We hire out grounds machinery, and customers keep asking for a way to clear steep, overgrown banks without anyone walking behind the mower.
We need a tracked, remote-controlled flail mower that survives careless users and comes back fit to go out again.

1. Cut an 800 mm strip through tall grass, bramble and woody scrub. The operator sets the cutting height remotely, from 30 mm or lower to at least 330 mm.
2. Work on banks of up to 40 degrees, in any direction, and travel at 2 km/h or more on the level.
3. Respond to its radio control at 100 m. A stop command, a lost signal or a dead supply must stop the machine, with the cutter still within 5 seconds.
4. Run on petrol from cans. Our sites have no mains supply.
5. Pass a 1.1 m gate, go under an 800 mm rail with its head down, and fit a trailer bed 2.2 m long. It needs points for tying down and recovery.
6. Weigh no more than 330 kg.
7. Take 2,400 N square on the front without bending, at any head height, because customers will drive it into banks and walls.
8. Meet the thrown-object test of ISO 17101-2. Nobody should be able to reach a running drive.
9. Let our depot change blades with hand tools, leaving the rotor in the machine.
10. Live outdoors in rain, dust and dry cuttings, and not set those cuttings alight.
11. Volume is 200 machines a year. The maker is a steel fabrication shop. No press dies or moulds will be made for this product; simple foundry patterns are the most it can order. Assembly is by a small crew with ordinary hand tools.

**Design reasoning**

**What the bank asks for**

I start with the climb. At the 330 kg limit, a 40 degree bank with a rolling resistance of 0.1 needs 330 × 9.81 × (0.64 + 0.08) = 2.3 kN. At 0.75 m/s that is under 2 kW. The cutter is the large consumer: I allow about 20 kW per metre of cut for woody scrub, so 800 mm wants some 16 kW.

That splits the machine. An all-battery mower would need 18 kWh for an hour's work, about 120 kg of cells at 150 Wh/kg, over a third of the permitted mass. A hydraulic track drive would bring pump, cooler and hoses for less than 2 kW. So an 18 kW petrol V-twin drives the rotor by belt, and two 800 W brushless motors drive the tracks from a 36 V, 25 Ah battery. At their rating the motors draw 54 A. A belt-driven generator supplies 50 A, and the battery covers the rest and the peaks.

Each motor has a 40:1 worm reducer and a spring brake. A ten-tooth sprocket at 60 mm pitch moves 600 mm a turn, so 75 rpm gives 2.7 km/h. The pitch radius is 95.5 mm, so the rated 74 N m a side makes 1.55 kN of push for both tracks, and the peak of 165 N m makes 3.5 kN. At peak, one track's 1.73 kN acts 64 mm outside the flange bearing: 111 N m, or 42 MPa in the 30 mm shaft.

**Power across a moving joint**

The head must swing while its belts run. If it pivoted 50 mm above the driving shaft, the pulley centres would change by about 45 mm over the lift, too much for any simple tensioner. I therefore put the pivot on the shaft's own axis. The cross shaft runs in two 6206 bearings inside a fixed cast housing, and the head swings on bronze bushes of 80 mm bore, one round this housing and one round a matching stub on the right. The centres stay 400 mm apart, and the shaft carries no head weight.

The engine's 48 N m at 3,600 rpm passes through an electromagnetic clutch and four wedge belts, from 135 to 166 mm pitch diameter: 59 N m at 2,928 rpm. Five belts on equal 126 mm pulleys take it to the rotor. At the 66 N m peak each head belt pulls 66 / 0.063 / 5 = 210 N. The belt maker should confirm the ratings. I choose this low section because it bears a 100 mm idler on its back, which is all the head guard has room for.

The rotor is a 76.1 mm tube with 23 stations, staggered in three rows. Each station carries two bent blades back to back on one M12 bolt. A hinged blade gives way to a stone, where a fixed knife would pass the blow to the bearings. The tips sweep 269 mm at 41 m/s.

One self-locking electric actuator lifts the head. I estimate the head at 108 kg and 273 N m about the pivot. The shortest lever is 92 mm, so lifting takes at most 3.0 kN of the actuator's 6 kN. Slots in the levers let the skids ride up 12 degrees over rising ground.

**Driving it into a wall**

The 2,400 N load is worst with the head raised and floated up, when the push bar stands 0.60 m above the pivot. That makes 1,440 N m. On a 95 mm lever it is 15 kN on the actuator, before the head's weight helps, against 18 kN holding.

This moment must cross the head. The shell is an open 3 mm sheet, and half the moment, 720 N m, would twist it at nearly 400 MPa. I weld an 80 × 60 × 4 mm box tube along its back, where the same torque gives 21 MPa. Two 10 mm arms and two lift levers reach round this tube.

**How the shop makes it**

At 200 a year with no dies, nearly everything is laser-cut and folded plate, sawn box section or bent round tube, then welded. Mild steel S235 serves for most of the chassis, the head's shell and the cage; S355 for side plates, arms, rotor and skids; 450 HB wear plate for sprockets. Rollers, idlers and pivots are sand-cast ductile iron, which asks only for simple patterns and 10 degrees of draft on the wheels' flanks. Shafts are turned from C45. The pivot bosses are bored in line after welding, since the weld would pull them out of line. The rotor is straightened, its journals are ground between centres, and it is balanced in two planes.

I buy engine, clutch, generator, gear motors, actuator, tracks, belts, bearings, batteries, controller and radio.

Most cables run between the two chassis walls, clear of belts and exhaust, and none crosses to the head. The electronics sit in a gasketed aluminium box under the hood. The exhaust headers are sleeved, and the silencer has a shield with 22 mm of air at its front end.

**Building and servicing**

The chassis comes first, then wheels, drives and tracks. The finished head hangs on its pivots, then the cross shaft's pulleys and the actuator go on. Engine and batteries follow. The rotor's belts go on before their jockey wheels, which leaves slack to pass the pulley rims; a draw bolt then tensions each set. Hood, guards and cage close the machine.

Blades change by drawing their bolts. At the rotor's ends the bolt comes out through a 24 mm hole and the side plate's slot. On the left the head belt guard must come off first. The body guard slides outward for belt work, but lifts clear only once cage and silencer are off. I accept both.

**Against the brief**

- Cut width: met. With the stations 34 mm apart the blades sweep 22 × 34 + 57 = 805 mm, in a head 832 mm wide inside. At 33 mm they would sweep 783 mm, 17 mm short.
- Woody scrub: not shown. The generator at full load leaves 18 - 1.8 = 16.2 kW before losses, barely the 16 kW I allow; cutting trials must set the travel speed.
- Cutting height: met, 26 to 383 mm.
- 40 degree banks: missed in part. At my estimated mass the rated torque climbs about 20 degrees without a pause. Forty degrees takes 124 N m a side, within the 165 N m peak, so only in short runs. At 2.7 km/h that would draw 54 × 124 / 74 = 90 A, so the controller holds climbs beyond 20 degrees to 1.3 km/h. There the motors give 1,600 × 124 / 74 × 1.3 / 2.7 = 1,291 W. Their losses, 54 × 36 - 1,600 = 344 W at the rating, are mostly heat in the windings, which grows with the square of the torque at any speed: up to 344 × (124 / 74)² = 966 W. Together that draws up to 63 A, 13 A of it from the battery. Facing downhill with the head raised, I estimate that it noses over at a little above 30 degrees. A tilt sensor on the relay board therefore brings the tracks gently to a halt at 20 degrees and lowers the head before they may go on; steeper banks are taken across or with the head down. Engine lubrication, sideways balance and grip at 40 degrees are to be tested; holding there takes a friction of tan 40° = 0.84, and tracks that slip would need studs.
- Speed: met, 2.7 km/h.
- Radio range: met by the receiver's 300 m rating.
- Stopping: not shown for a dead 36 V supply, otherwise to be tested. A stop, a lost signal or a dead 12 V supply opens the clutch, sets the track brakes and earths the magneto. With an estimated 0.11 kg m² and 18 N m of braking at the rotor, it stops in 0.11 × 307 / 18 = 1.9 s. A dead 36 V supply sets the brakes, but nothing yet shows it stopping the cutter: the processor must watch that rail too.
- Petrol: met, with a tank of about 8 litres; the engine charges both batteries.
- Gate, rail and trailer: met, at 988 mm wide, 702 mm high and 1,937 mm long with the head down. Four 30 mm eyes serve for lashing and recovery; their strength is to be tested.
- Mass: missed. My tally is about 368 kg, 38 kg over. The steel in head, chassis and cage is where I would look first.
- 2,400 N on the front: met for a square push, by calculation. With the head raised, the 15 kN puts 15,000 × (30 + 20) / 8 = 94 N m on the actuator's 12 mm pins, or 550 MPa. Plain pins would bend, so these are 42CrMo4, quenched and tempered to yield at 900 MPa. The lift beam behind them reaches 7,500 × 130 / 4,700 = 207 MPa of its 235. The push bar's shoes, which yield at 355 MPa, reach about 250 MPa under a square push. The same force on one corner would double that and bend a shoe, so thicker shoes have to be worked out. On exceptional grip the motors' peak could also exceed 2,400 N; on the level the controller must cap it at 2,400 × 0.0955 / 2 = 115 N m a side, which it doesn't yet.
- Thrown objects: to be tested. Eight front flaps and a full-width rear flap close the head.
- Reach to running drives: missed at the generator's belt and the clutch's belts, otherwise to be tested. The rotor's two belt stages are guarded on the outside, with fixed covers round the cross pulley; the generator's belt runs between the chassis walls, open on its right and above the generator's pulley, and the clutch's belts can be reached past it.
- Blade changes: met, with the left-end nuisance above.
- Weather and fire: fire missed, weather to be tested. A spark arrester keeps embers in, but the silencer may reach 450 °C behind a slotted shield; dry grass can light from about 260 °C.
- Making and assembly: no dies or moulds are needed. The 108 kg head wants a hoist and the bearings a press, so a trial build must show what a small crew needs beyond hand tools.

One wear part needs watching. The cross shaft's outer bearing carries up to 3.4 kN, which gives (19.5 / 3.4)³ million turns, or about 1,070 hours at full speed. The depot should plan to replace it.

**Next steps**

None of this is in the model that follows; all of it holds up release.

1. Tilt-test at 40 degrees, and try the tilt sensor's halt at 20 degrees downhill with the head raised.
2. Guard the generator's belt and the clutch's belts on their right, and the generator's pulley from above, with bolted sheet. Its shape has to be worked out round the cables that cross above the pulley, the slides of engine and generator, and the battery tray's way out.
3. Close the silencer in an insulated jacket, find its thickness by trial, and measure the skin of jacket and header sleeves.
4. Fit gear motors rated for 140 N m a side, an eighth above the 124 because these changes add mass. At 1.3 km/h and 140 N m, with the present motors' efficiency, they would draw up to (1,457 + 650) / 36 = 59 A, 9 A of it from the battery, which lasts over two hours at that. Their size, and whether the present worm gearbox bears that torque, has to be settled with the maker.
5. Have the processor stop the cutter when the 36 V supply dies, have the controller cap the tracks' push on the level, and work out thicker shoes for the push bar.
6. Ask the buyer: may it weigh 368 kg and what these changes add, and may it face down banks beyond 20 degrees only with its head lowered?

design.py (build123d, millimetres) builds the pieces and their assembly, and ends with product, the parts list, where each made piece names the folder of its shop programs. Its other words: bodies: what moves as one, the first standing still; joins: how the copies of a body hold; joints: a tree, each at 0 in the pose drawn; stops: copies that meet at the end of a range; loops: pins that close a linkage; couples: gears, screws, belts and cables; rolls: how it runs on the floor; cables: drawn only; order: each copy with the way it comes from, and how far; show: about six seconds of the product at work; along: threaded on before the wire is fixed; yearly: how many are made in a year; spec: the ratings, loads, sizes and flows of such a product; drives: what moves each axis; tools: tool points with their payload; tolerances: datums, sizes and fits that matter, by piece. Part 1 of 5:

FILE: design.py
"""Tracked remote flail mower, 800 mm cut. x runs rearward from the head's pivot, y to the right, z up from the ground."""

import math
from functools import cache

from build123d import *


SIDES = (-1, 1)  # left, right
CLEAR = {3: 3.4, 4: 4.5, 5: 5.5, 6: 6.6, 8: 9, 10: 11, 12: 13}  # clearance holes, ISO 273
PITCH = {3: 0.5, 4: 0.7, 5: 0.8, 6: 1, 8: 1.25, 10: 1.5, 12: 1.75}
HEX_HEAD = {6: (10, 4), 8: (13, 5.3), 10: (16, 6.4), 12: (18, 7.5)}  # across flats, height
WASHER = {8: (8.4, 16, 1.6), 10: (10.5, 20, 2), 12: (13, 24, 2.5)}  # ISO 7089: bore, outside, thickness
NUT_HEIGHT = {6: (5.2, 7), 8: (6.8, 9.2), 10: (8.4, 11.4), 12: (10.8, 14.4)}  # hexagon, over the nylon insert
THIN_NUT_HEIGHT = {10: 5}  # ISO 4035
BUTTON_HEAD = {3: (5.7, 1.65, 2), 4: (7.6, 2.2, 2.5), 5: (9.5, 2.75, 3), 6: (10.5, 3.3, 4), 8: (14, 4.4, 5), 10: (17.5, 5.5, 6)}  # across, height, key
CLINCH = {4: (5.4, 7.9, 2), 6: (8.7, 11, 4)}  # shank, body, height
WELD_NUT_FLATS, WELD_NUT_H, WELD_NUT_PILOT = 14, 6.5, 10.5  # DIN 929 M8
KEY_SUNK, KEYWAY_RISE = 4, 3.3  # for the parallel key DIN 6885 of shafts of 25 and 30
END_BOLT, END_TAP, END_DRILL = 10, 25, 31  # thread in a shaft's end
END_WASHER_D, END_WASHER_T = 40, 3
LEAD_IN, FIT = 0.5, 0.03  # chamfer of fitting ends; what a slip fit takes off the shaft
SHAFT_PRESS, HOUSING_PRESS, BEARING_FLOAT = 0.01, 0.02, 0.5  # bearing seats, k5 and N7; one seat of each pair is deeper
BOLT_IN = 0.5  # a side, between the welded, coated chassis and what is slid into it or over it
DRAFT, CAST_FILLET = 10, 4

# Tracks
TRACK_Y, TRACK_W, TRACK_LINKS = 395, 150, 34
TRACK_BODY, TRACK_LUG, TRACK_CORD = 15, 10, 6.5  # carcass, tread lugs, cords under the running face
TRACK_FACE = TRACK_BODY + TRACK_LUG
HORN_Y, HORN_W, HORN_H = 17, 14, 18  # guide teeth
TREAD = [(6, -6), (6, 18), (18, 22), (22, 12), (30, 20), (42, 16), (40, 0), (75, -8), (75, -24), (36, -16), (20, -10)]  # a lug: across, along
ROLLER_D, ROLLER_X, ROLLER_STEP, ROLLERS = 100, 87, 124, 5
IDLER_D, IDLER_X = 134, 822  # here the cords measure 34 links of 60
ROLLER_Z, IDLER_Z = TRACK_FACE + ROLLER_D / 2, TRACK_FACE + IDLER_D / 2
WHEEL_W, WHEEL_TREAD, WHEEL_HUB, WHEEL_BORE = 80, 12, 56, 42
WHEEL_BEARING = (20, 47, 14)  # 6204
AXLE_COLLAR, SPACER_D, SPACER_WALL = 25, 26.9, 3.2
SPROCKET_X, SPROCKET_Z, SPROCKET_T = 204, 252, 15
TEETH, TOOTH_ROOT, TOOTH_TIP, TOOTH_BASE, TOOTH_TOP = 10, 89, 103, 26, 13
SPROCKET_HOLES, SPROCKET_HOLE_D, SPROCKET_HOLE_R = 12, 20, 62
HUB_D, HUB_SEAT, HUB_L, HUB_BORE = 55, 48, 40, 25
BEAM_W, BEAM_T, BEAM_BEND, BEAM_TOP, BEAM_BOTTOM = 130, 4, 4, 145, 58
BEAM_FRONT, BEAM_NOSE, BEAM_REAR, BEAM_TAIL = 91, 62, 856, 874
AXLE_L = BEAM_W - 2 * BEAM_T - 0.5  # slides into the coated beam, whose cheeks the bolts draw in
FORK_WINDOW_X, FORK_WINDOW_W, TRACK_SLACK, TRACK_TAKE_UP = 645, 94, 40, 15  # the idler goes forward to fit a track, and back as it wears
FORK_T, FORK_BEND, FORK_W, FORK_WEB, FORK_TONGUE, FORK_PAD_X, FORK_PAD_TOP = 5, 6, 93, (690, 740), 60, 595, 176
TENSIONER_X, TENSIONER_W, TENSIONER_H, TENSIONER_PLATE_T = (540, 640), 80, 36, 12  # housing and fork leave the track's upper run 15 to sag
TENSION_SCREW, TENSION_SCREW_L, TENSION_SCREW_Z = 12, 100, 163
IDLER_WASHER_D, IDLER_WASHER_T = 50, 4

# Chassis
PIVOT_Z = 387
CROSS_X, CROSS_W, CROSS_H, CROSS_WALL = (140, 600), 60, 40, 3
CROSS_L = 2 * TRACK_Y - BEAM_W
DECK_Z, BELLY_Z, FLOOR_T = BEAM_TOP, BEAM_TOP - CROSS_H, 3
WALL_Y, WALL_T = 155, 4  # outer face
TUB_Y = WALL_Y - WALL_T
FRAME_Y, FRAME_T, FRAME_NOSE_R = 310, 10, 105  # outer face
FRAME_IN = FRAME_Y - FRAME_T
FRAME_EDGE = [(112, 355, 40), (270, 328, 60), (588, 175, 10), (588, DECK_Z), (92, DECK_Z, 10)]
NOSE_FROM, NOSE_TO, NOSE_T = (114, 148), (50, 232), 3
WALL_NOSE = [(-50, 262, 40), (-138, 350, 60), (-138, 440, 40), (-75, 508, 30), (-22, 530, 15), (20, 497, 10), (45, 455, 10), (150, 505, 40)]  # the right wall's
WALL_TOP = [(378, 505, 3), (378, 597, 15), (628, 597, 15)]
WALL_HEEL = {-1: [(628, 226, 20), (790, 209), (874, 209, 10)], 1: [(628, 235, 30), (700, 175)]}  # the left one rises to the belt guard
WALL_TAIL = [(1075, 175), (1105, 205, 10), (1145, 205, 10), (1145, 175, 10), (1090, BELLY_Z, 10)]
WALL_EYE_D = {-1: 196, 1: 176}  # the cross pulley and its belts go in at the left one
EYE_COVER_R, EYE_COVER_CHORD, EYE_SCREW_R, EYE_SCREW_ANGLES = 110, 89, 114, (0, 160, 235)  # its chord clears the cage's foot
LASHING_D, REAR_LASHING, FRONT_LASHING = 30, (1045, 140), (70, 240)  # eyes in walls and side frames
WALL_WINDOWS = [(570, 335, 76, 130), (420, 205, 160, 60)]  # x, z, length, height
LEAD_HOLE, LEAD_HOLE_D, LEAD_BORE = (550, 186), 32, 27  # for the starter battery's leads
BAY_X = (CROSS_X[0], CROSS_X[1] - 12)
BED_X, BED_Z, BED_T, ENGINE_TRAVEL = (755, 1021), 175, 6, 20  # the engine slides to take up its belts
BELLY_X, BELLY_DRAINS, BED_WEB_HOLE_Z = (CROSS_X[0] - 15, BED_X[0] + 12), (200, 540, 690), 140  # belly plate, web and bed close the walls' tails to a box
LIFT_BEAM_X, LIFT_BEAM, LIFT_BEAM_WALL = 365, 40, 3

# Track drives
WORM_CENTRES, GEARBOX_L, GEARBOX_W, GEARBOX_UP, GEARBOX_DOWN, GEARBOX_PCD = 63, 144, 106, 72, 102, 95  # worm reducer size 063
MOTOR_D, MOTOR_L, MOTOR_NECK, BRAKE_D, BRAKE_L = 106, 190, 14, 90, 50
MOTOR_Y, OUTPUT_D, WORM_WHEEL = TUB_Y - 57, 40, (96, 26)
UCF_A, UCF_E, UCF_HOLE, UCF_G, UCF_HUB, UCF_HUB_D, UCF_BORE, UCF_RIM, UCF_RING = 108, 83, 12, 14, 31, 78, 30, 39.7, (2.1, 40.2)  # flange unit UCF206
GRUB, GRUB_Z, GRUB_ANGLES = 6, UCF_RING[1] - 5, (120, 240)
SHAFT_D = UCF_BORE
SPROCKET_OUT = TRACK_Y + SPROCKET_T / 2  # outer end of the hub
DRIVE_SHAFT_IN, DRIVE_SHAFT_STEP = TUB_Y - GEARBOX_W + 10, TUB_Y + 1
DRIVE_SHAFT_KEYS = (TUB_Y - GEARBOX_W / 2, SPROCKET_OUT - HUB_L / 2)

# Head; sizes from the pivot's axis, with the belt guard level
HEAD_Y, HEAD_W, PLATE_T = 36, 832, 5  # middle, width between the side plates
HEAD_LEFT, HEAD_RIGHT = HEAD_Y - HEAD_W / 2, HEAD_Y + HEAD_W / 2
HEAD_OUT = HEAD_LEFT - PLATE_T
LIFT_RANGE = (-34.5, 19)  # cutting height 25, with the skids on the ground, to 380
ROTOR_X = -400
NOSE_CORNER, SOLE_CORNER = (-637, 22, 140), (-477, -149, 520)  # x, z, radius
PLATE_FRONT = [(-238, 152, 10), (-372, 222, 300), (-450, 310, 30), (-584, 202, 290), NOSE_CORNER, SOLE_CORNER, (-260, -228, 35)]
TAIL_R, TAIL_ROOTS = 88, (-155, -216)
TAIL_EYE_D, LIFTING_EYE, LIFTING_EYE_D = 84, (-255, 139), 26
SLOT_ANGLE, SLOT_W, SLOT_EYE_D = 48, 38, 46  # the rotor goes in here
BAR_HOLE, BAR_HOLE_ANGLE, BAR_HOLE_STEP, BAR_HOLES, BAR_SPARE_HOLES = (-482, 161), 49.3, 21, 7, [(-538, 124), (-559, 129)]
SKID_BOLTS = [(-597, 85), (-566, -27), (-493, -52), (-443, -93), (-374, -166)]
SKID_T, SKID_W, SKID_ENDS = 5, 30, ((-612, 107), (-350, -195))
SKID_DROP, SKID_R = 9, 480  # the sole stands under the side plate's edge, 25 below the flails
SKID_WEB = [(-582, 97, 6), (-588, 40, 110), (-556, -22, 60), (-520, -57, 6), (-499, -34, 10), (-482, -42, 10), (-424, -86, 10), (-440, -119, 6), (-356, -158, 10)]
SHELL, SHELL_T, SHELL_BEND = [(-494, 284), (-448, 284), (-226, 85), (-226, -35), (-255, -150), (-210, -160)], 3, 4  # both lips stop the flaps short of dead centre
SHELL_BACK = SHELL[2][0] + SHELL_T / 2
HEAD_TUBE_W, HEAD_TUBE_H, HEAD_TUBE_WALL, HEAD_TUBE_Z = 60, 80, 4, 22
HEAD_TUBE_PLAY, HEAD_TUBE_LAND, HEAD_TUBE_PROUD, LEVER_TOE = 0.6, 12, 5, 20  # arms, levers and the right side plate reach round the tube, the levers up to the shell's knee
HEAD_TUBE_REAR, HEAD_TUBE_LOW, HEAD_TUBE_TOP = SHELL_BACK + HEAD_TUBE_W, HEAD_TUBE_Z - HEAD_TUBE_H / 2, HEAD_TUBE_Z + HEAD_TUBE_H / 2
ARM_Y, ARM_T, ARM_R, ARM_ROOT = FRAME_Y + 5, 10, 95, (HEAD_TUBE_LOW - HEAD_TUBE_LAND, HEAD_TUBE_TOP + HEAD_TUBE_LAND)  # inner face
HEAD_TUBE_Y = (-ARM_Y - ARM_T - HEAD_TUBE_PROUD, HEAD_RIGHT)  # through both arms to the right side plate; its left end is open, and stops short of the jockey's nut
SHIM_T = 2  # chosen at assembly, 0.5 to 4, to take up what the two weldments stray
BOSS_D, BOSS_BORE, BOSS_L = 102, 90, -HEAD_LEFT - ARM_Y
BUSH_L, BUSH_FLANGE_D, BUSH_FLANGE_T, BUSH_PRESS = 55, 100, 2.5, 0.09
GREASE_Z, GREASE_ANGLE, GREASE_GROOVE, GREASE_BORE = 30, 250, (88, 6), 4  # the groove's floor and width
FRONT_ROD, REAR_ROD, ROD_D, ROD_SCREW = (-479, 268), (-240, -172), 12, 6
ROD_THREAD = (ROD_SCREW, 14, 18)  # size, tapped, drilled
FLAPS, FLAP_W, FLAP_STEP, FLAP_L, FLAP_T, FLAP_EYE, FLAP_CURL, FLAP_HANG = 8, 96.1, 101.7, 116, 2.5, 6.5, 290, 4
REAR_FLAP_W, REAR_FLAP_L = HEAD_W - 3, 58
BAR_D, BAR_WALL, BAR_BEND, BAR_FOOT, BAR_LEAN, BAR_LEG = 33.7, 2.6, 100, (-464, 180), 17.6, 212
SHOE_T, SHOE_BEND, SHOE_RIB, SHOE_RIB_H, SHOE_SPAN = 4, 4, 24, 26, (-77, 30)
SHOE_EDGE = [(38, -8, 4), (61, 30, 6), (39, 44, 6), (21, 15, 6), (SHOE_SPAN[0], 15, 5)]
BAR_HALF = HEAD_W / 2 + PLATE_T + SHOE_T + BAR_D / 2

# Rotor
TUBE_D, TUBE_WALL, TUBE_L, DISC_D, DISC_T = 76.1, 5, 790, 71, 15
STUB_D, STUB_SUNK, STUB_FLOAT = 35, 10, 2
STUB_SHOULDER = HEAD_W / 2 + PLATE_T + UCF_RING[0] - TUBE_L / 2
STATION_STEP, STATIONS, ROWS, FLAIL_R = 34, 23, (270, 150, 30), 69
LUG_T, LUG_R, LUG_GAP = 6, 19, 13.4  # the gap takes the bush after coating
FLAIL_BOLT, FLAIL_BOLT_L, FLAIL_BUSH_D, FLAIL_BUSH_BORE, FLAIL_BUSH_L = 12, 45, 18, 12.4, 13
BLADE_W, BLADE_T, BLADE_EYE, BLADE_SHANK, BLADE_BEND, BLADE_ANGLE, BLADE_WING = 40, 6, 18.5, 33, 18, 50, 21
BEVEL_ANGLE, BEVEL_LAND = 35, 1
WEIGHT_R, WEIGHT_ARC, WEIGHT_Y = 78, 92, 384  # two saddles make up for the row of seven
TRIM_R, TRIM_ARC, TRIM_Y, TRIM_ANGLE = 50, 36, 357, 90  # one in each end plane, of the size and at the angle that the balancing machine finds
WRAP_RING, WRAP_T, WRAP_BORE, WRAP_TONGUE = (82, 3, 9), 3, 44, (90, 46)  # ring: outside, wall, length; the tongue covers the side plate's slot
WRAP_PORT_D = 24  # the end flails' bolts are drawn out through this hole in the tongue and through the slot

# Pivot, cross shaft and belts
JOURNAL_D, JOURNAL_PLAY, PIVOT_OUT, PIVOT_IN, PIVOT_BORE = 80, 0.4, 378, 232, 56
PIVOT_FLANGE_D, PIVOT_FLANGE_T, PIVOT_PCD, PIVOT_BOLTS = 125, 10, 104, 6
CROSS_BEARING, CROSS_COLLAR, SHAFT_SPACER = (30, 62, 16), 36, (38, 31)  # 6206
WEDGE_BELT = (8.9, 8, 0.5, 38, 9)  # section 3VX, a low wedge belt that bears small pulleys and idlers on its back: top width, height, cords under the top, the groove's angle and depth
GROOVE_STEP, GROOVE_EDGE = 10.3, 9  # grooves 9N of ISO 5290, at the one angle that ISO 4183 gives this section
HEAD_BELTS, BODY_BELTS = 5, 4  # matched sets
PULLEY_W, HEAD_PD, CROSS_PD, CLUTCH_PD = 44, 126, 166, 135  # the width is the hub's
PULLEY_RECESS = 86  # the rims overhang their hubs, clear of the flange bearing and the end washers
HEAD_PULLEY_Y = HEAD_OUT - UCF_RING[1]  # inner face
CROSS_PULLEY_Y = -168
HEAD_JOCKEY_D, BODY_JOCKEY_D, JOCKEY_W, JOCKEY_HUB, JOCKEY_SPACER_D = 100, 125, 38, 40, 25
JOCKEY_EDGE, JOCKEY_RIM_T = 6, 3  # a jockey's rim reaches so far past the middles of the outer belts
HEAD_JOCKEY, HEAD_JOCKEY_SLOT, BODY_JOCKEY, BODY_JOCKEY_SLOT = (-200, 27), (12, 70), (300, 402), (375, 490)  # slots: from a worn belt to slack
YOKE_W, YOKE_T, YOKE_L, YOKE_WINDOW = 32, 15, 66, (14, 15, 52)  # below the jockey's bolt; the window's width, top and bottom
DRAW_BOLT, DRAW_BOLT_L, DRAW_LUG_T, HEAD_DRAW, BODY_DRAW = 8, 60, 8, 85, 96  # draws the yoke down; the lugs, below the jockeys
GEN_DRIVE_PD, GEN_PD, GEN_PULLEY_W = 90, 70, 24

# Engine and generator
CRANK_X, CRANK_Z, ENGINE_Y = 888, 310, -100
CRANK_D, CRANK_KEY, CRANK_KEY_L, CRANK_STEP, CRANK_L = 28.575, 6.35, 96, 4, 110  # SAE 1 1/8 inch shaft
ENGINE_FEET = [(x, y) for x in (-98, 98) for y in (45, 170)]  # from the crank and the output face
CASE_DEPTH, BLOWER_DEPTH, CYLINDER_W, CYLINDER_TOP = 235, 150, 130, 262
PORT, PORT_BOLTS, HEADER_D, HEADER_SLEEVE_D = (150, 178), 56, 30, 38
STARTER, STARTER_D, FUEL_PUMP = (-150, -55), 76, (-128, 25, -205)
CLUTCH_D, CLUTCH_TAB, CLUTCH_ARM_T, BUFFER_D, BUFFER_BORE, CLUTCH_STOP = 140, (62, 70), 5, 22, 13.5, (14, 40)  # the torque arm floats on a sleeve, in rubber
SILENCER_X, SILENCER_Y, SILENCER_Z, SILENCER_R, SHIELD_R = (628, 1108), -260, 568, 68, 76
SHIELD_SLOTS, SHIELD_SLOT_STEP, SHIELD_SLOT_W, SHIELD_ROWS = 14, 21, 8, ((18, 32), (62, 36), (106, 26), (150, 24))  # from the top, length
SHIELD_T, SHIELD_AIR = 1.5, 22  # the air between the shield's front end and the can
TAIL_PIPE_RISE = 44  # above the can's axis, so that the exhaust passes over the waist rail
CLEANER_X, CLEANER_Y, CLEANER_Z = (758, 1008), (-60, 200), (565, 660)
GEN_X, GEN_Z, GEN_D, GEN_L, GEN_BOLTS, GEN_TRAVEL = 604, 335, 132, 150, 96, 24
GEN_BRACKET_T, GEN_NECK, GEN_STAY_H = 6, (48, 60), 115
GEN_BELT_Y = ENGINE_Y - CRANK_STEP - GEN_PULLEY_W / 2

# Lift
ACTUATOR_CLOSED, ACTUATOR_STROKE, ACTUATOR_EYE, ACTUATOR_ROD, ACTUATOR_TUBE, ACTUATOR_MOTOR = 275, 100, 30, 30, 46, 62
LIFT_PIN, BASE_PIN, PIN_D, PIN_L, PIN_GROOVE = (10, 104.5), (322, 96), 12, 56, 10  # from the pivot
CLIP_D, CLIP_T = 20, 1.2  # DIN 6799
ACTUATOR_GEARBOX = (24, 68)  # from the rear pin
FORK_GAP, LEVER_T, LEVER_R = 31, 10, 19
LEVER_WAIST = (-110, 20, 80)  # x, z, radius; the pivots' flanges pass under it on their way in
LIFT_FLOAT = 12  # degrees that the head can rise off the actuator, in the levers' slots, when the skids meet rising ground
ACTUATOR_NOW = math.dist(LIFT_PIN, BASE_PIN)
ACTUATOR_ANGLE = math.degrees(math.atan2(LIFT_PIN[1] - BASE_PIN[1], LIFT_PIN[0] - BASE_PIN[0]))

# Guards
GUARD_T, RIM_GAP = 2, 0.6
HEAD_GUARD_R, HEAD_GUARD_X, HEAD_GUARD_Y = 85, -393, -485
HEAD_GUARD_DEPTH = HEAD_OUT - HEAD_GUARD_Y - GUARD_T
GUARD_SCREWS, ACCESS_D, RIM_HOLE = [(x, z) for x in (-344, -46) for z in (-70, 70)], 24, (-356, 16)
RIM_NOTCH, RIM_NOTCH_DEPTH = (110, 152), 6  # in the rim's inner edge, about the guard's nose
VENT_D, VENT_STEP, VENT_SKEW, VENT_RISE, VENT_FIRST = 10, 29, 15.5, 20.8, 50  # the arrows' nearest vent, from the guard's middle
TAB_T, TAB_W, TAB_H = 3, 28, 20
BODY_GUARD_Y, BODY_GUARD_DEPTH, BODY_GUARD_R, BODY_GUARD_EYE = -230, 67, 145, 222
BODY_GUARD_EDGE = [(280, PIVOT_Z + BODY_GUARD_R, 20), (790, 429, 20), (1016, 422, 40), (1024, 213, 8), (790, 213, 20), (204, 274, 20), (BODY_GUARD_EYE / 2, 266)]
CHIN_TOP, CHIN_R, CHIN_SEAM = PIVOT_Z - 20, 90, 1  # below this the guard's nose is part of the chassis
PIN_HOLES, PIN_HOLE_D, NOSE_HOLE = [(154, 475), (255, 475)], 3, (122, 10, 9)  # in the face; in the rim: angle, from its inner edge, diameter
SHROUD_X, SHROUD_Z, SHROUD_W = 640, 235, 49  # behind the wall the rim reaches in over the clutch
GRILLE, GRILLE_D, GRILLE_STEP, GRILLE_SLANT = (794, 331), 9, 26.4, (12.4, -12)
POSTS, POST_D, POST_THREAD = [(160, 335), (440, 303), (902, 224)], 16, (8, 18, 23)
DRUM_ARC, DRUM_L, DRUM_SCREWS, DRUM_THREAD = (40, 215), 80, (60, 140, 195), (5, 11, 15)
DRUM_VENTS, DRUM_VENT_D = [(94, 14), (104, 14), (114, 14), (104, 28)], 5  # angle, from the outer edge
DRUM_LAP = 1  # over the side frame's outer face

# Cage
CAGE_D, CAGE_WALL, CAGE_BEND = 32, 2, 80
ROLL_Y, ROLL_TOP, ROLL_KNEE, ROLL_REAR, ROLL_FRONT = 148, 686, 351, 1225, -70
ROLL_SLOPE, NOSE_TAPER = 26.4, 10.3  # in side view, and inward in plan
RAIL_Z, CAGE_REAR = 551, 1252
RAIL_FRONT = ROLL_KNEE - (ROLL_TOP - RAIL_Z) / math.tan(math.radians(ROLL_SLOPE))
RAIL_Y, RAIL_BEND, COPE_BACK = (435, 382), 110, 8  # half width in front and behind
FOOT_X, FOOT_T, FOOT_L, FOOT_IN, FOOT_H, FOOT_PITCH, FOOT_RISE = -42, 4, 60, 66, 36, 34, 23
POST_TUBE, POST_WALL, POST_KNEE, POST_FOOT, POST_BOLTS = 25, 2, 345, (1087, 137), (20, 56)
STRUT_SLEEVE, STRUT_HOLE = 14, 14.25  # the bolts clamp through it
POST_ANGLE = math.degrees(math.atan2(CAGE_REAR - POST_FOOT[0], POST_KNEE - POST_FOOT[1]))  # from upright
POST_LEG = math.dist(POST_FOOT, (CAGE_REAR, POST_KNEE))
POST_Y = WALL_Y + POST_TUBE / 2
PANEL_T, PANEL_TOP, PANEL_STEP, PANEL_SHELF, PANEL_SKIRT = 2, 530, 48, 72, 170
SHELF_Z, STOP_Y = 576, 0  # the stop button stands clear above the rail, between the roll bars

# Hood
HOOD_T, HOOD_BEND, HOOD_TOP, HOOD_RIDGE, HOOD_REAR, HOOD_SLOPE, HOOD_NOSE_L = 1.5, 2, 657, 367, 634, 24, 350
LID_Y, HOOD_SEAM, HOOD_MITRE, HOOD_BOTTOM, HOOD_CHEEK = 124.5, 1.5, 2, 470, 510
FACETS = [(28.5, 28.5), (WALL_Y + BOLT_IN + HOOD_T - LID_Y, 55)]  # out from the lid's edge, down from its face
KNOB, KNOB_D, LID_EAR_W, HOOD_BOSS = (592, 562), 36, 46, (20, 8)
LID_OPEN, LID_STOP_D, LID_STOP_L, LID_STOP_ARM = 88, 16, 34, 26  # swung about its knobs, the lid leans on two pins
HANDLE_AT, HANDLE_SPAN, ANTENNA_X, BULKHEAD_X, BULKHEAD_T = 316, 86, 505, 200, 3  # the handle: along the nose from the ridge
MAGNET_D, MAGNET_H, MAGNET_STUD, MAGNET_AT, MAGNET_TAB = 25, 8, (6, 12), 26, (36, 42)  # keeps the lid down

# Batteries, tank and controls
BATTERY, TRAY_X, TRAY_Z, TRAY_T, TRAY_L, TRAY_FLANGE = (120, 220, 170), 452, 258, 3, 128, 40
TRAY_BOLTS = [(TRAY_X + dx, TRAY_Z + 26) for dx in (-40, 40)]
STARTER_BATTERY, STARTER_X, STARTER_Y = (150, 92, 65), 360, 246  # on its side, so that its poles and leads lie well under the belt guard
STRAP_T, STRAP_W, STRAP_FOOT, STRAP_LIP, STRAP_PLAY = 3, 30, 28, 20, 1
PAD, PAD_GAP = (80, 26, 4), 3.2  # rubber, squeezed by a fifth
TANK, TANK_T, TANK_BEND, TANK_X, TANK_Y, TANK_FOOT, TANK_BOLTS = (272, 134, 232), 1.5, 3, 398, 230, 26, 80
NECK_D, NECK_PITCH, NECK_BORE, NECK_H, NECK_X, TAP_BOSS_D, TAP_BOSS_L, TAP_Z = 48, 2, 40, 28, 80, 22, 14, 22
NECK_THREAD, NECK_RELIEF, NECK_CHAMFER, TAP_THREAD, TAP_L = 14, 4, 1.5, 10, 42
BOX, BOX_T, BOX_BEND, BOX_LIP, BOX_X, BOX_Z = (160, 2 * (LID_Y - BOLT_IN), 90), 2, 2, 17, 466, 478  # it lifts out through the hood's opening
BOX_SCREWS, LID_SCREW_Y = [(BOX_X + dx, BOX_Z + 22) for dx in (-50, 50)], 95
BOX_MOUTH, GASKET_W, GASKET_T, GASKET_GAP = (152, 233), 7.5, 3, 2  # spacers stop the lid with the sponge squeezed by a third
GROMMET_HOLE, GROMMET_Z, GROMMET_Y = 25, 52, (-90, -42, 32, 98)
SEAL_HOLES = {"power": [(9, 0, 0)], "coil": [(4, 0, 0)], "supply": [(4, -1, 4), (4, -5, -2), (5, 5, 0), (3, -7, 5)], "loom": [(7, -4, -3), (6, 5, 0), (3, 0, 6.5)], "motor": [(11, -2, -2), (5, 4, 4)]}  # each cable's diameter, y and z
BOARD, BOARD_HOLES, BOARD_Y, STANDOFF_H = (140, 100, 1.6), (130, 90), -66, 8
SOCKETS = {"supply": (54, -28), "clutch": (54, -11), "engine": (54, 10), "stop": (54, 31), "lift": (-55, -20), "kill": (-8, -42), "contactor": (-54, 24), "receiver": (-24, 42), "controller": (8, 42)}
SUPPLY_PEGS = [(s * 6.17, 3.18) for s in SIDES]  # of the Mega-Fit socket
CONTROLLER, CONTROLLER_HOLES, CONTROLLER_Y = (120, 100, 42), (100, 80), 65
RECEIVER, RECEIVER_HOLES, RECEIVER_Y = (80, 26, 44), 60, -1
CONTACTOR_AT, FUSE_AT, SWITCH_SIZE, SWITCH_HOLES = (190, 372), (300, 372), (74, 46, 48), 56
BREAKER_AT, BREAKER_LEADS = (140, 435), (240, 435)  # the main isolator is outside the right wall, within a hand's reach
ISOLATOR_AT = (517, -272)  # the 12 V breaker, on the battery floor
TIE_HOLE, TIE_LOOP, TIE_RISE = 6.6, 14, 12
WALL_TIES, BED_TIES, PANEL_TIE_Z, STOP_LEAD_Y = [(550, 245), (550, 414), (618, 380)], (805, 990), 385, 30

# Parallel key
PARALLEL_KEY_B = 8  # width
PARALLEL_KEY_H = 7  # height
PARALLEL_KEY_L = 32  # length over the round ends
PARALLEL_KEY_CHAMFER = 0.3  # chamfer of the long edges


# Sketch helpers


def polar(radius, angle, centre=(0, 0)):
    return (centre[0] + radius * math.cos(math.radians(angle)), centre[1] + radius * math.sin(math.radians(angle)))


def grid(length, width):
    return [(x * length / 2, y * width / 2) for x in SIDES for y in SIDES]


def outline(corners):
    """A face through corners (x, y); a third number rounds that corner."""
    points, arcs = [Vector(c[0], c[1]) for c in corners], []
    for k, corner in enumerate(corners):
        here, radius = points[k], corner[2] if len(corner) > 2 else 0
        back, ahead = (points[k - 1] - here).normalized(), (points[(k + 1) % len(points)] - here).normalized()
        half = math.radians(back.get_angle(ahead)) / 2
        crown = here + (back + ahead).normalized() * radius * (1 / math.sin(half) - 1) if radius else None
        arcs.append((here + back * radius / math.tan(half), crown, here + ahead * radius / math.tan(half)))
    with BuildSketch() as sketch:
        with BuildLine():
            for (_, _, last), (start, crown, end) in zip(arcs[-1:] + arcs, arcs):
                if (start - last).length > 1e-6:
                    Line(last, start)
                if crown is not None:
                    ThreePointArc(start, crown, end)
        make_face()
    return sketch.sketch


def beside(line, offset):
    """The corners of a line that runs offset to the left of line; their radii follow."""
    points, out = [Vector(p[0], p[1]) for p in line], []
    ways = [(b - a).normalized() for a, b in zip(points, points[1:])]
    for corner, here, before, after in zip(line, points, ways[:1] + ways, ways + ways[-1:]):
        middle = (before + after).normalized()
        place = here + Vector(-middle.Y, middle.X) * offset / middle.dot(after)
        radius = [corner[2] - math.copysign(1, before.cross(after).Z) * offset] if len(corner) > 2 and before.cross(after).length > 1e-9 else []
        out.append((place.X, place.Y, *radius))
    return out


def folded(line, thickness, bend):
    """The section of a folded sheet about its middle line, with the inner radius bend."""
    line = [line[0], *((*p, bend + thickness / 2) for p in line[1:-1]), line[-1]]
    return outline(beside(line, thickness / 2) + beside(line, -thickness / 2)[::-1])


def rim(line, thickness):
    """The section of a strip whose outer face follows line, which runs anticlockwise."""
    return outline(line + beside(line, thickness)[::-1])


def arc_band(radius, thickness, start, end):
    """The section of a rolled strip with that inner radius, between two angles."""
    with BuildSketch() as sketch:
        with BuildLine():
            for r in (radius, radius + thickness):
                CenterArc((0, 0), r, start, end - start)
            for angle in (start, end):
                Line(polar(radius, angle), polar(radius + thickness, angle))
        make_face()
    return sketch.sketch


def wrap(wheels, offset=0):
    """The closed path round wheels (x, y, radius), taken anticlockwise; a negative radius presses on its back."""
    wheels = [(x, y, r + offset) for x, y, r in wheels]
    ways = [math.degrees(math.atan2(b[1] - a[1], b[0] - a[0]) + math.asin((a[2] - b[2]) / math.dist(a[:2], b[:2]))) for a, b in zip(wheels, wheels[1:] + wheels[:1])]
    edges = []
    for k, way in enumerate(ways):
        a, b, then = wheels[k], wheels[(k + 1) % len(wheels)], ways[(k + 1) % len(ways)]
        turn = (then - way) % 360 if b[2] > 0 else -((way - then) % 360)
        edges.append(Edge.make_line(polar(a[2], way - 90, a), polar(b[2], way - 90, b)))
        edges.append(Edge.make_three_point_arc(*(polar(b[2], way - 90 + f * turn, b) for f in (0, 0.5, 1))))
    return Wire(edges)


def half_section(steps):
    """A turned piece's half section through (diameter, z), ready to revolve about z."""
    return Plane.XZ * outline([(p[0] / 2, *p[1:]) for p in steps])


def both_ways(half):
    """Half-section points of a piece that is symmetric about z = 0, from those of its upper half."""
    return half + [(d, -z, *radius) for d, z, *radius in half[::-1]]


def end_hole(z, way, thread=END_BOLT, tapped=END_TAP, drilled=END_DRILL):
    """Half-section points of a tapped hole that goes into the face at z, from its mouth to the axis."""
    core = thread - PITCH[thread]
    return [(thread, z), (thread, z + way * tapped), (core, z + way * tapped), (core, z + way * drilled), (0, z + way * (drilled + core / 2 / math.tan(math.radians(59))))]


def slot(x, ends, width):
    """An upright slot at x, between two heights."""
    return Pos(x, sum(ends) / 2) * SlotCenterToCenter(ends[1] - ends[0], width, rotation=90, mode=Mode.PRIVATE)


def keyed_bore(bore, width=PARALLEL_KEY_B, rise=KEYWAY_RISE):
    with BuildSketch() as sketch:
        Circle(bore / 2)
        Rectangle(bore / 2 + rise, width, align=(Align.MIN, Align.CENTER))
    return sketch.sketch


def keyseat(diameter, z, length=PARALLEL_KEY_L, width=PARALLEL_KEY_B, sunk=KEY_SUNK):
    """The floor of a keyseat on the +x side of a shaft along z."""
    with BuildSketch(Plane.YZ.offset(diameter / 2 - sunk)) as sketch:
        with Locations((0, z)):
            SlotOverall(length, width, rotation=90)
    return sketch.sketch


def plate(shape, thickness, holes=(), slots=()):
    """A flat piece on z = 0. holes: (diameter, places); slots: (width, between centres, angle, places)."""
    with BuildPart() as part:
        with BuildSketch():
            add(shape)
            for diameter, places in holes:
                with Locations(*places):
                    Circle(diameter / 2, mode=Mode.SUBTRACT)
            for width, length, angle, places in slots:
                with Locations(*places):
                    SlotCenterToCenter(length, width, rotation=angle, mode=Mode.SUBTRACT)
        extrude(amount=thickness)
    return part.part


def box_tube(width, height, wall, length):
    """A length of hollow section along z, about its middle."""
    with BuildPart() as tube:
        with BuildSketch():
            RectangleRounded(width, height, 2 * wall)
            RectangleRounded(width - 2 * wall, height - 2 * wall, wall, mode=Mode.SUBTRACT)
        extrude(amount=length / 2, both=True)
    return tube.part


def sleeve(outside, bore, length):
    with BuildPart() as part:
        with BuildSketch():
            Circle(outside / 2)
            Circle(bore / 2, mode=Mode.SUBTRACT)
        extrude(amount=length)
    return part.part


def bent_tube(line, diameter, wall, radius):
    """A round tube along line, with one radius in all bends."""
    with BuildPart() as tube:
        with BuildLine() as path:
            FilletPolyline(*line, radius=radius)
        with BuildSketch(Plane(origin=line[0], z_dir=Vector(line[1]) - Vector(line[0]))):
            Circle(diameter / 2)
            Circle(diameter / 2 - wall, mode=Mode.SUBTRACT)
        sweep(path=path.wire())
    return tube.part


UP = (Align.CENTER, Align.CENTER, Align.MIN)
DOWN = (Align.CENTER, Align.CENTER, Align.MAX)


# Standard parts


@cache
def make_hex_bolt(d, length):
    flats, height = HEX_HEAD[d]
    with BuildPart() as bolt:
        with BuildSketch():
            RegularPolygon(flats / 2, 6, major_radius=False)
        extrude(amount=height)
        Cylinder(d / 2, length, align=DOWN)
        chamfer(bolt.edges().group_by(Axis.Z)[0], 0.6)
    return bolt.part


@cache
def make_button_screw(d, length):
    across, height, key = BUTTON_HEAD[d]
    with BuildPart() as screw:
        revolve(half_section([(0, height), (0.75 * across, height, 0.7 * height), (across, 0.15 * height), (across, 0), (d, 0), (d, 0.4 - length), (d - 0.8, -length), (0, -length)]), Axis.Z)
        with BuildSketch(Plane.XY.offset(height)):
            RegularPolygon(key / 2, 6, major_radius=False)
        extrude(amount=-0.6 * height, mode=Mode.SUBTRACT)
    return screw.part


@cache
def make_nut(d, locking=True):
    flats, (height, overall) = HEX_HEAD[d][0], NUT_HEIGHT[d]
    with BuildPart() as nut:
        with BuildSketch():
            RegularPolygon(flats / 2, 6, major_radius=False)
        extrude(amount=height)
        if locking:
            with Locations((0, 0, height)):
                Cone(0.47 * flats, 0.4 * flats, overall - height, align=UP)
        Hole(d / 2)
    return nut.part


@cache
def make_thin_nut(d):
    with BuildPart() as nut:
        with BuildSketch():
            RegularPolygon(HEX_HEAD[d][0] / 2, 6, major_radius=False)
        extrude(amount=THIN_NUT_HEIGHT[d])
        Hole(d / 2)
    return nut.part


def make_weld_nut():
    with BuildPart() as nut:
        with BuildSketch():
            RegularPolygon(WELD_NUT_FLATS / 2, 6, major_radius=False)
        extrude(amount=WELD_NUT_H)
        Cylinder(WELD_NUT_PILOT / 2 - 0.15, 0.9, align=DOWN)
        Hole(4)
    return nut.part


@cache
def make_washer(bore, outside, thickness):
    return sleeve(outside, bore, thickness)


@cache
def make_clinch_nut(d):
    shank, body, height = CLINCH[d]
    with BuildPart() as nut:
        revolve(half_section([(d, -0.9), (shank, -0.9), (shank, 0), (body, 0), (body, height), (d, height)]), Axis.Z)
    return nut.part


@cache
def make_bearing_ring(size, outer):
    bore, outside, width = size
    split = bore + 0.32 * (outside - bore)
    if not outer:
        return sleeve(split, bore, width)
    lip = outside - 0.3 * (outside - bore)
    with BuildPart() as ring:  # with its balls and seals
        revolve(half_section([(split + 0.1, 0.3), (lip, 0.3), (lip, 0), (outside, 0), (outside, width), (lip, width), (lip, width - 0.3), (split + 0.1, width - 0.3)]), Axis.Z)
    return ring.part


def make_parallel_key_key():
    with BuildPart() as key:
        with BuildSketch():
            SlotOverall(PARALLEL_KEY_L, PARALLEL_KEY_B)
        extrude(amount=PARALLEL_KEY_H)
        chamfer(key.faces().sort_by(Axis.Z)[0].edges() + key.faces().sort_by(Axis.Z)[-1].edges(), PARALLEL_KEY_CHAMFER)
    return key.part


EMERGENCY_STOP_D = 22  # threaded body in the hole
EMERGENCY_STOP_COLLAR = 29.5  # collar diameter
EMERGENCY_STOP_COLLAR_H = 11  # collar height
EMERGENCY_STOP_HEAD = 40  # mushroom head diameter
EMERGENCY_STOP_HEAD_H = 19  # head height
EMERGENCY_STOP_RISE = 39  # head's top above the panel, without a key
EMERGENCY_STOP_TRAVEL = 5  # travel to the latch
EMERGENCY_STOP_KEY_D = 0  # lock barrel in the head, 0 for twist release
EMERGENCY_STOP_PANEL = 2  # panel thickness that it is drawn for
EMERGENCY_STOP_MAX_PANEL = 5  # thickest panel
EMERGENCY_STOP_NUT = 29  # fixing ring diameter
EMERGENCY_STOP_NUT_H = 6  # fixing ring height
EMERGENCY_STOP_DEEP = 47  # depth behind the panel's front, without solder tabs
EMERGENCY_STOP_BLOCK_W = 10  # width of one contact block
EMERGENCY_STOP_BLOCK_L = 38  # length of the contact blocks
EMERGENCY_STOP_BLOCKS = 2  # contact blocks side by side
EMERGENCY_STOP_SCREW = 5.5  # head of a terminal screw, turned from behind (0: solder tabs)
EMERGENCY_STOP_TERM_W = 0  # solder tab's width (0: screw terminals)
EMERGENCY_STOP_TERM_T = 0  # solder tab's thickness
EMERGENCY_STOP_TERM_L = 0  # solder tab's length


def make_emergency_stop_body():
    with BuildPart() as body:
        Cylinder(EMERGENCY_STOP_COLLAR / 2, EMERGENCY_STOP_COLLAR_H, align=(Align.CENTER, Align.CENTER, Align.MIN))
        fillet(body.edges().group_by(Axis.Z)[-1], 1.2)
        Cylinder(EMERGENCY_STOP_D / 2, EMERGENCY_STOP_MAX_PANEL + EMERGENCY_STOP_NUT_H + 2, rotation=(180, 0, 0), align=(Align.CENTER, Align.CENTER, Align.MIN))
        with Locations((0, 0, EMERGENCY_STOP_COLLAR_H)):
            Cylinder(0.41 * EMERGENCY_STOP_D + 0.15, 2 * EMERGENCY_STOP_TRAVEL + 2, mode=Mode.SUBTRACT)  # the head's stem slides here
    return body.part


def make_emergency_stop_head():
    with BuildPart() as head:
        with Locations((0, 0, EMERGENCY_STOP_RISE - EMERGENCY_STOP_HEAD_H / 2)):
            Cylinder(EMERGENCY_STOP_HEAD / 2, EMERGENCY_STOP_HEAD_H)
        fillet(head.edges().group_by(Axis.Z)[-1], 0.5 * EMERGENCY_STOP_HEAD_H)
        fillet(head.edges().group_by(Axis.Z)[0], 1.5)
        with Locations((0, 0, EMERGENCY_STOP_COLLAR_H - 0.8)):
            Cylinder(0.41 * EMERGENCY_STOP_D, EMERGENCY_STOP_RISE - EMERGENCY_STOP_COLLAR_H - 2, align=(Align.CENTER, Align.CENTER, Align.MIN))
        if EMERGENCY_STOP_KEY_D:
            with Locations((0, 0, EMERGENCY_STOP_RISE - 1)):
                Cylinder(EMERGENCY_STOP_KEY_D / 2, 5, align=(Align.CENTER, Align.CENTER, Align.MIN))
            with Locations((0, 0, EMERGENCY_STOP_RISE + 4)):
                Box(2, 0.55 * EMERGENCY_STOP_KEY_D, 6, mode=Mode.SUBTRACT)  # keyway
        else:
            with BuildSketch(Plane.XY.offset(EMERGENCY_STOP_RISE)):  # arrows that show the way to turn
                for a in (0, 120, 240):
                    SlotArc(CenterArc((0, 0), 0.19 * EMERGENCY_STOP_HEAD, a, 60), 0.035 * EMERGENCY_STOP_HEAD)
                    with Locations(Location((0.19 * EMERGENCY_STOP_HEAD * math.cos(math.radians(a)), 0.19 * EMERGENCY_STOP_HEAD * math.sin(math.radians(a)), 0), (0, 0, a + 30))):
                        RegularPolygon(0.07 * EMERGENCY_STOP_HEAD, 3)
            extrude(amount=-0.7, mode=Mode.SUBTRACT)
    return head.part


def make_emergency_stop_nut():
    with BuildPart() as nut:
        with Locations((0, 0, -EMERGENCY_STOP_PANEL - EMERGENCY_STOP_NUT_H / 2)):
            Cylinder(EMERGENCY_STOP_NUT / 2, EMERGENCY_STOP_NUT_H)
            with PolarLocations(EMERGENCY_STOP_NUT / 2, 12):
                Cylinder(0.05 * EMERGENCY_STOP_NUT, EMERGENCY_STOP_NUT_H, mode=Mode.SUBTRACT)
            Cylinder(EMERGENCY_STOP_D / 2, EMERGENCY_STOP_NUT_H, mode=Mode.SUBTRACT)
    return nut.part


def make_emergency_stop_contacts():
    top = -EMERGENCY_STOP_MAX_PANEL - EMERGENCY_STOP_NUT_H - 2
    with BuildPart() as contacts:
        with Locations((0, 0, top - 3)):
            Box(EMERGENCY_STOP_COLLAR, EMERGENCY_STOP_COLLAR, 6)  # coupling on the body's end
        fillet(contacts.edges().filter_by(Axis.Z), 2)
        with Locations((0, 0, (top - 6 - EMERGENCY_STOP_DEEP) / 2)):
            with GridLocations(EMERGENCY_STOP_BLOCK_W, 0, EMERGENCY_STOP_BLOCKS, 1):
                Box(EMERGENCY_STOP_BLOCK_W - 0.3, EMERGENCY_STOP_BLOCK_L, EMERGENCY_STOP_DEEP + top - 6)
        if EMERGENCY_STOP_SCREW:
            with GridLocations(EMERGENCY_STOP_BLOCK_W, EMERGENCY_STOP_BLOCK_L, EMERGENCY_STOP_BLOCKS, 2):
                with Locations((0, 0, 8 - EMERGENCY_STOP_DEEP)):
                    Box(4.5, 12, 4.5, mode=Mode.SUBTRACT)  # the wire goes in at the block's end
            with GridLocations(EMERGENCY_STOP_BLOCK_W, EMERGENCY_STOP_BLOCK_L - 10, EMERGENCY_STOP_BLOCKS, 2):
                with Locations((0, 0, -EMERGENCY_STOP_DEEP)):
                    Cylinder(EMERGENCY_STOP_SCREW / 2 + 0.5, 6, mode=Mode.SUBTRACT)
                with Locations((0, 0, 2.2 - EMERGENCY_STOP_DEEP)):
                    Cylinder(EMERGENCY_STOP_SCREW / 2, 2.4)  # terminal screw, sunk
                with Locations((0, 0, 1 - EMERGENCY_STOP_DEEP)):
                    Box(EMERGENCY_STOP_SCREW, 1, 1.6, mode=Mode.SUBTRACT)
        else:
            with Locations((0, 0, -EMERGENCY_STOP_DEEP - EMERGENCY_STOP_TERM_L / 2)):
                with GridLocations(EMERGENCY_STOP_BLOCK_W, EMERGENCY_STOP_BLOCK_L - 1.6 * EMERGENCY_STOP_TERM_W, EMERGENCY_STOP_BLOCKS, 2):
                    Box(EMERGENCY_STOP_TERM_W, EMERGENCY_STOP_TERM_T, EMERGENCY_STOP_TERM_L)
    return contacts.part


def make_flange_unit_housing():
    with BuildPart() as housing:
        with BuildSketch():
            RectangleRounded(UCF_A, UCF_A, (UCF_A - UCF_E) / 2)
            with GridLocations(UCF_E, UCF_E, 2, 2):
                Circle(UCF_HOLE / 2, mode=Mode.SUBTRACT)
        extrude(amount=UCF_G)
        Cylinder(UCF_HUB_D / 2, UCF_HUB, align=UP)
        with Locations(Pos(0, 0, 23) * Rot(-90, 0, 0)):
            Cylinder(3, UCF_HUB_D / 2 + 8, align=UP)  # grease nipple
        Cylinder(UCF_HUB_D / 2 - 6, 8, align=UP, mode=Mode.SUBTRACT)
        Hole(UCF_RIM / 2 + 0.05)  # the insert's outer ring and seals are part of it
    return housing.part


def make_flange_unit_ring():
    with BuildPart() as ring:
        revolve(half_section([(UCF_BORE, UCF_RING[0]), (UCF_RIM, UCF_RING[0]), (UCF_RIM, UCF_RING[1]), (UCF_BORE, UCF_RING[1])]), Axis.Z)
        with Locations(*(Pos(0, 0, GRUB_Z) * Rot(0, 0, angle) * Rot(0, 90, 0) for angle in GRUB_ANGLES)):
            Cylinder(GRUB / 2, UCF_RIM, align=UP, mode=Mode.SUBTRACT)
    return ring.part


def make_grub_screw():
    with BuildPart() as screw:
        Cylinder(GRUB / 2, GRUB, align=DOWN)
        chamfer(screw.edges().group_by(Axis.Z)[0], 0.6)
        with BuildSketch():
            RegularPolygon(1.5, 6, major_radius=False)
        extrude(amount=-2.3, mode=Mode.SUBTRACT)
    return screw.part

def make_cable_seal(kind):
    hole, lip = GROMMET_HOLE, GROMMET_HOLE + 6
    with BuildPart() as seal:
        revolve(half_section([(0, -2), (hole, -2), (lip - 2, 0), (hole, 0), (hole, BOX_T), (lip, BOX_T), (lip, BOX_T + 2), (0, BOX_T + 2)]), Axis.Z)
        for diameter, y, z in SEAL_HOLES[kind]:
            with Locations((-z, y)):
                Hole(diameter / 2)
    return seal.part


def make_cap_screw():  # with the head of ISO 4762
    with BuildPart() as screw:
        revolve(half_section([(0, DRAW_BOLT), (11.6, DRAW_BOLT), (13, DRAW_BOLT - 0.8), (13, 0), (DRAW_BOLT, 0), (DRAW_BOLT, 0.6 - DRAW_BOLT_L), (DRAW_BOLT - 1.2, -DRAW_BOLT_L), (0, -DRAW_BOLT_L)]), Axis.Z)
        with BuildSketch(Plane.XY.offset(DRAW_BOLT)):
            RegularPolygon(3, 6, major_radius=False)
        extrude(amount=-4.4, mode=Mode.SUBTRACT)
    return screw.part


def make_cable_bush():
    with BuildPart() as bush:
        revolve(half_section([(LEAD_BORE, -2, 1), (LEAD_HOLE_D + 4, -2), (LEAD_HOLE_D + 4, 0), (LEAD_HOLE_D, 0), (LEAD_HOLE_D, WALL_T + 2), (LEAD_HOLE_D - 2, WALL_T + 4), (LEAD_BORE, WALL_T + 4, 1)]), Axis.Z)
    return bush.part


def make_cable_tie():  # on z = 0, the cable along x; the fins of its stem, which bend in the hole, are drawn flush
    with BuildPart() as tie:
        revolve(half_section([(0, -5.5), (TIE_HOLE - 1, -5.5), (TIE_HOLE, -4.5), (TIE_HOLE, 0), (14, 0), (14, 1.5), (6, 1.5), (6, TIE_RISE - TIE_LOOP / 2 - 0.5), (0, TIE_RISE - TIE_LOOP / 2 - 0.5)]), Axis.Z)
        with BuildSketch(Plane.YZ):
            with Locations((0, TIE_RISE)):
                Circle(TIE_LOOP / 2 + 1.5)
                Circle(TIE_LOOP / 2, mode=Mode.SUBTRACT)
        extrude(amount=2.5, both=True)
    return tie.part


GREASE_NIPPLE_D = 6  # thread, major diameter
GREASE_NIPPLE_DEEP = 5.5  # length of the thread
GREASE_NIPPLE_AF = 7  # hexagon, across flats
GREASE_NIPPLE_BODY = 3  # height of the hexagon
GREASE_NIPPLE_ANGLE = 0  # the head's lean from the thread's axis
GREASE_NIPPLE_Z = 3  # height at which the head's axis leaves the thread's
GREASE_NIPPLE_OUT = 0  # along the head's axis to its foot
GREASE_NIPPLE_HEAD = 6.5  # diameter of the head's bead, which the coupler grips


def make_grease_nipple_nipple():
    lean = math.radians(GREASE_NIPPLE_ANGLE)
    along = (math.sin(lean), 0, math.cos(lean))
    with BuildPart() as nipple:
        Cylinder(GREASE_NIPPLE_D / 2, GREASE_NIPPLE_DEEP, align=(Align.CENTER, Align.CENTER, Align.MAX))
        chamfer(nipple.edges().group_by(Axis.Z)[0], 0.6)
        with BuildSketch():
            RegularPolygon(GREASE_NIPPLE_AF / 2, 6, major_radius=False, rotation=30)  # a flat faces +x
        extrude(amount=GREASE_NIPPLE_BODY)
        with BuildSketch(Plane(origin=(0, 0, GREASE_NIPPLE_Z), x_dir=(along[2], 0, -along[0]), z_dir=(0, -1, 0))):  # half the head
            f = GREASE_NIPPLE_OUT
            Polygon((0, 0), (3, 0), (3, f), (2.45, f + 1.4), (2.45, f + 2.8), (GREASE_NIPPLE_HEAD / 2, f + 3.8), (GREASE_NIPPLE_HEAD / 2, f + 4.9), (1.6, f + 7.5), (0, f + 7.5), align=None)
        revolve(axis=Axis((0, 0, GREASE_NIPPLE_Z), along))
        with Locations(Plane(origin=(0, 0, GREASE_NIPPLE_Z), x_dir=(along[2], 0, -along[0]), z_dir=along).offset(GREASE_NIPPLE_OUT + 7.5)):
            Cylinder(1, 1, mode=Mode.SUBTRACT)
            with Locations((0, 0, -0.9)):
                Sphere(0.9)  # the ball that closes it
        with Locations((0, 0, -GREASE_NIPPLE_DEEP)):
            Cylinder(1.25, GREASE_NIPPLE_DEEP + GREASE_NIPPLE_Z, align=(Align.CENTER, Align.CENTER, Align.MIN), mode=Mode.SUBTRACT)
    return nipple.part


def make_lid_magnet():
    with BuildPart() as magnet:
        Cylinder(MAGNET_D / 2, MAGNET_H, align=UP)
        Cylinder(MAGNET_STUD[0] / 2, MAGNET_STUD[1], align=DOWN)
    return magnet.part


def make_bearing_cap():
    seat, top = UCF_HUB - 4, UCF_RING[1] + 6
    with BuildPart() as cap:
        revolve(half_section([(UCF_HUB_D, seat), (UCF_HUB_D + 4, seat), (UCF_HUB_D + 4, top, 5), (0, top), (0, top - 2), (UCF_HUB_D - 4, top - 2), (UCF_HUB_D - 4, UCF_HUB), (UCF_HUB_D, UCF_HUB)]), Axis.Z)
    return cap.part


def v_belt(wheels, section):
    """A V-belt round wheels (x, y, pitch radius), about z = 0."""
    width, height, cords, angle, _ = section
    path, low = wrap(wheels), width / 2 - height * math.tan(math.radians(angle / 2))
    run = path.edges().filter_by(GeomType.LINE)[0]
    start, way = run @ 0, run % 0
    with BuildPart() as belt:
        with BuildSketch(Plane(origin=start, x_dir=(way.Y, -way.X, 0), z_dir=way)):
            Polygon((cords, -width / 2), (cords, width / 2), (cords - height, low), (cords - height, -low), align=None)
        sweep(path=path)
    return belt.part


def grooves(pitch_d, section, middles):
    """Half-section points of V grooves with their middles at these z, which rise."""
    width, _, cords, angle, depth = section
    top = pitch_d + 2 * cords
    low = width / 2 - depth * math.tan(math.radians(angle / 2))
    return [p for z in middles for p in ((top, z - width / 2), (top - 2 * depth, z - low), (top - 2 * depth, z + low), (top, z + width / 2))]


def recess(diameter, rim_face, hub_face):
    """Half-section points from a rim's face in to the hub's, where the rim overhangs."""
    return [(diameter, rim_face), (diameter, hub_face)] if rim_face != hub_face else []


HEAD_GROOVES = [PULLEY_W / 2 + (k - (HEAD_BELTS - 1) / 2) * GROOVE_STEP for k in range(HEAD_BELTS)]  # about the hub's middle
BODY_GROOVES = [GROOVE_EDGE + k * GROOVE_STEP for k in range(BODY_BELTS)]  # outward from the hub's inner face, clear of the jockey's yoke


# Running gear. Plates are drawn as seen from the left: their x is the machine's x, their y its z.

TRACK_WHEELS = [(ROLLER_X, ROLLER_Z, ROLLER_D / 2), (IDLER_X, IDLER_Z, IDLER_D / 2), (SPROCKET_X, SPROCKET_Z, TOOTH_ROOT)]
ROLLER_XS = [ROLLER_X + k * ROLLER_STEP for k in range(ROLLERS)]


def make_rubber_track():
    def band(inner, outer):
        return Face(wrap(TRACK_WHEELS, outer)) - Face(wrap(TRACK_WHEELS, inner))

    cord = wrap(TRACK_WHEELS, TRACK_CORD)
    first = cord.param_at_point(polar(TOOTH_ROOT + TRACK_CORD, 3 * 360 / TEETH, (SPROCKET_X, SPROCKET_Z)))

    def link(k):
        """On the cords at link k: x across the track, y along it, z outward."""
        at = (first + k / TRACK_LINKS) % 1
        way = cord % at
        return Plane(origin=cord @ at, x_dir=(0, 0, 1), z_dir=(way.Y, -way.X, 0))

    lugs = [extrude(link(k + s / 4).offset(2) * outline([(s * a, b) for a, b in TREAD][::s]), TRACK_FACE, dir=link(k + s / 4).z_dir) for k in range(TRACK_LINKS) for s in SIDES]
    horn = outline([(-16, -3), (-7, -TRACK_CORD - HORN_H), (7, -TRACK_CORD - HORN_H), (16, -3)])
    pocket = outline([(-19, -TRACK_CORD - 5), (19, -TRACK_CORD - 5), (10, TOOTH_TIP - TOOTH_ROOT - TRACK_CORD + 1), (-10, TOOTH_TIP - TOOTH_ROOT - TRACK_CORD + 1)])
    with BuildPart() as track:
        extrude(band(0, TRACK_BODY), TRACK_W / 2, both=True)
        add(lugs)
        extrude(Face(wrap(TRACK_WHEELS, TRACK_FACE)), TRACK_W, both=True, mode=Mode.INTERSECT)
        extrude(band(TRACK_BODY - 1, TRACK_BODY + 5), SPROCKET_T / 2 + 4, both=True)  # rib over the drive pockets
        extrude([link(k + 0.5).location * Plane.YZ.offset(s * HORN_Y).location * horn.face() for k in range(TRACK_LINKS) for s in SIDES], HORN_W / 2, both=True)
        extrude([link(k).location * Plane.YZ.location * pocket.face() for k in range(TRACK_LINKS)], SPROCKET_T / 2 + 1.5, both=True, mode=Mode.SUBTRACT)
    return track.part


def channel(width, thickness, bend, top, bottom):
    """The section of a channel with its legs down, in the plane x = 0: z across, y up."""
    half, crown = (width - thickness) / 2, top - thickness / 2
    return Plane.ZY * folded([(-half, bottom), (-half, crown), (half, crown), (half, bottom)], thickness, bend)


def make_track_beam():
    shoulder = BEAM_TOP - BEAM_T - BEAM_BEND
    side = [(BEAM_FRONT, BEAM_TOP), (BEAM_FRONT, shoulder - 2), (BEAM_NOSE, 80, 12), (BEAM_NOSE + 10, BEAM_BOTTOM, 8), (BEAM_REAR, BEAM_BOTTOM, 20), (BEAM_TAIL, IDLER_Z, 40), (BEAM_REAR, shoulder - 2), (BEAM_REAR, BEAM_TOP)]
    with BuildPart() as beam:
        extrude(channel(BEAM_W, BEAM_T, BEAM_BEND, BEAM_TOP, BEAM_BOTTOM), BEAM_TAIL, dir=(1, 0, 0))
        extrude(outline(side), BEAM_W, both=True, mode=Mode.INTERSECT)
        with BuildSketch():
            with Locations(*((x, ROLLER_Z) for x in ROLLER_XS)):
                Circle(CLEAR[END_BOLT] / 2)
            with Locations((IDLER_X + (TRACK_TAKE_UP - TRACK_SLACK) / 2, IDLER_Z)):
                SlotCenterToCenter(TRACK_SLACK + TRACK_TAKE_UP + END_BOLT - CLEAR[END_BOLT], CLEAR[END_BOLT])
        extrude(amount=BEAM_W, both=True, mode=Mode.SUBTRACT)
        with BuildSketch(Plane.XZ.offset(-BEAM_TOP)):
            with Locations((BEAM_TAIL, 0)):
                RectangleRounded(2 * (BEAM_TAIL - FORK_WINDOW_X), FORK_WINDOW_W, 4)
        extrude(amount=2 * BEAM_T, mode=Mode.SUBTRACT)
    return beam.part


def wheel_flank(diameter, rim):
    """Half-section points of a tread's cast inner face, from the diameter rim down to the hub."""
    slope, edge = math.tan(math.radians(DRAFT)) / 2, WHEEL_W / 2 - WHEEL_TREAD
    return [(rim, edge + (rim - diameter) * slope), (WHEEL_HUB, edge - (diameter - WHEEL_HUB) * slope, CAST_FILLET)]


def track_wheel(diameter):
    """Two treads that straddle the guide teeth, and a seat for a 6204 bearing in each face; about z = 0."""
    half, seat = WHEEL_W / 2, WHEEL_BEARING[1] - HOUSING_PRESS

    def side(deep):
        return [(WHEEL_BORE, half - deep), (seat, half - deep), (seat, half - LEAD_IN), (seat + 2 * LEAD_IN, half), (diameter - 2, half), (diameter, half - 1), *wheel_flank(diameter, diameter)]

    with BuildPart() as wheel:
        revolve(half_section(side(WHEEL_BEARING[2]) + [(d, -z, *radius) for d, z, *radius in side(WHEEL_BEARING[2] + BEARING_FLOAT)[::-1]]), Axis.Z)
    return wheel.part


def make_roller():
    return track_wheel(ROLLER_D)


def make_idler():
    return track_wheel(IDLER_D)


AXLE_SEAT = WHEEL_BEARING[0] + SHAFT_PRESS


def make_axle():
    half, seat, collar = AXLE_L / 2, AXLE_SEAT, WHEEL_W / 2 - WHEEL_BEARING[2]
    side = [*end_hole(half, -1)[::-1], (seat - 2 * LEAD_IN, half), (seat, half - LEAD_IN), (seat, collar), (AXLE_COLLAR, collar)]
    with BuildPart() as axle:
        revolve(half_section(both_ways(side)), Axis.Z)
    return axle.part
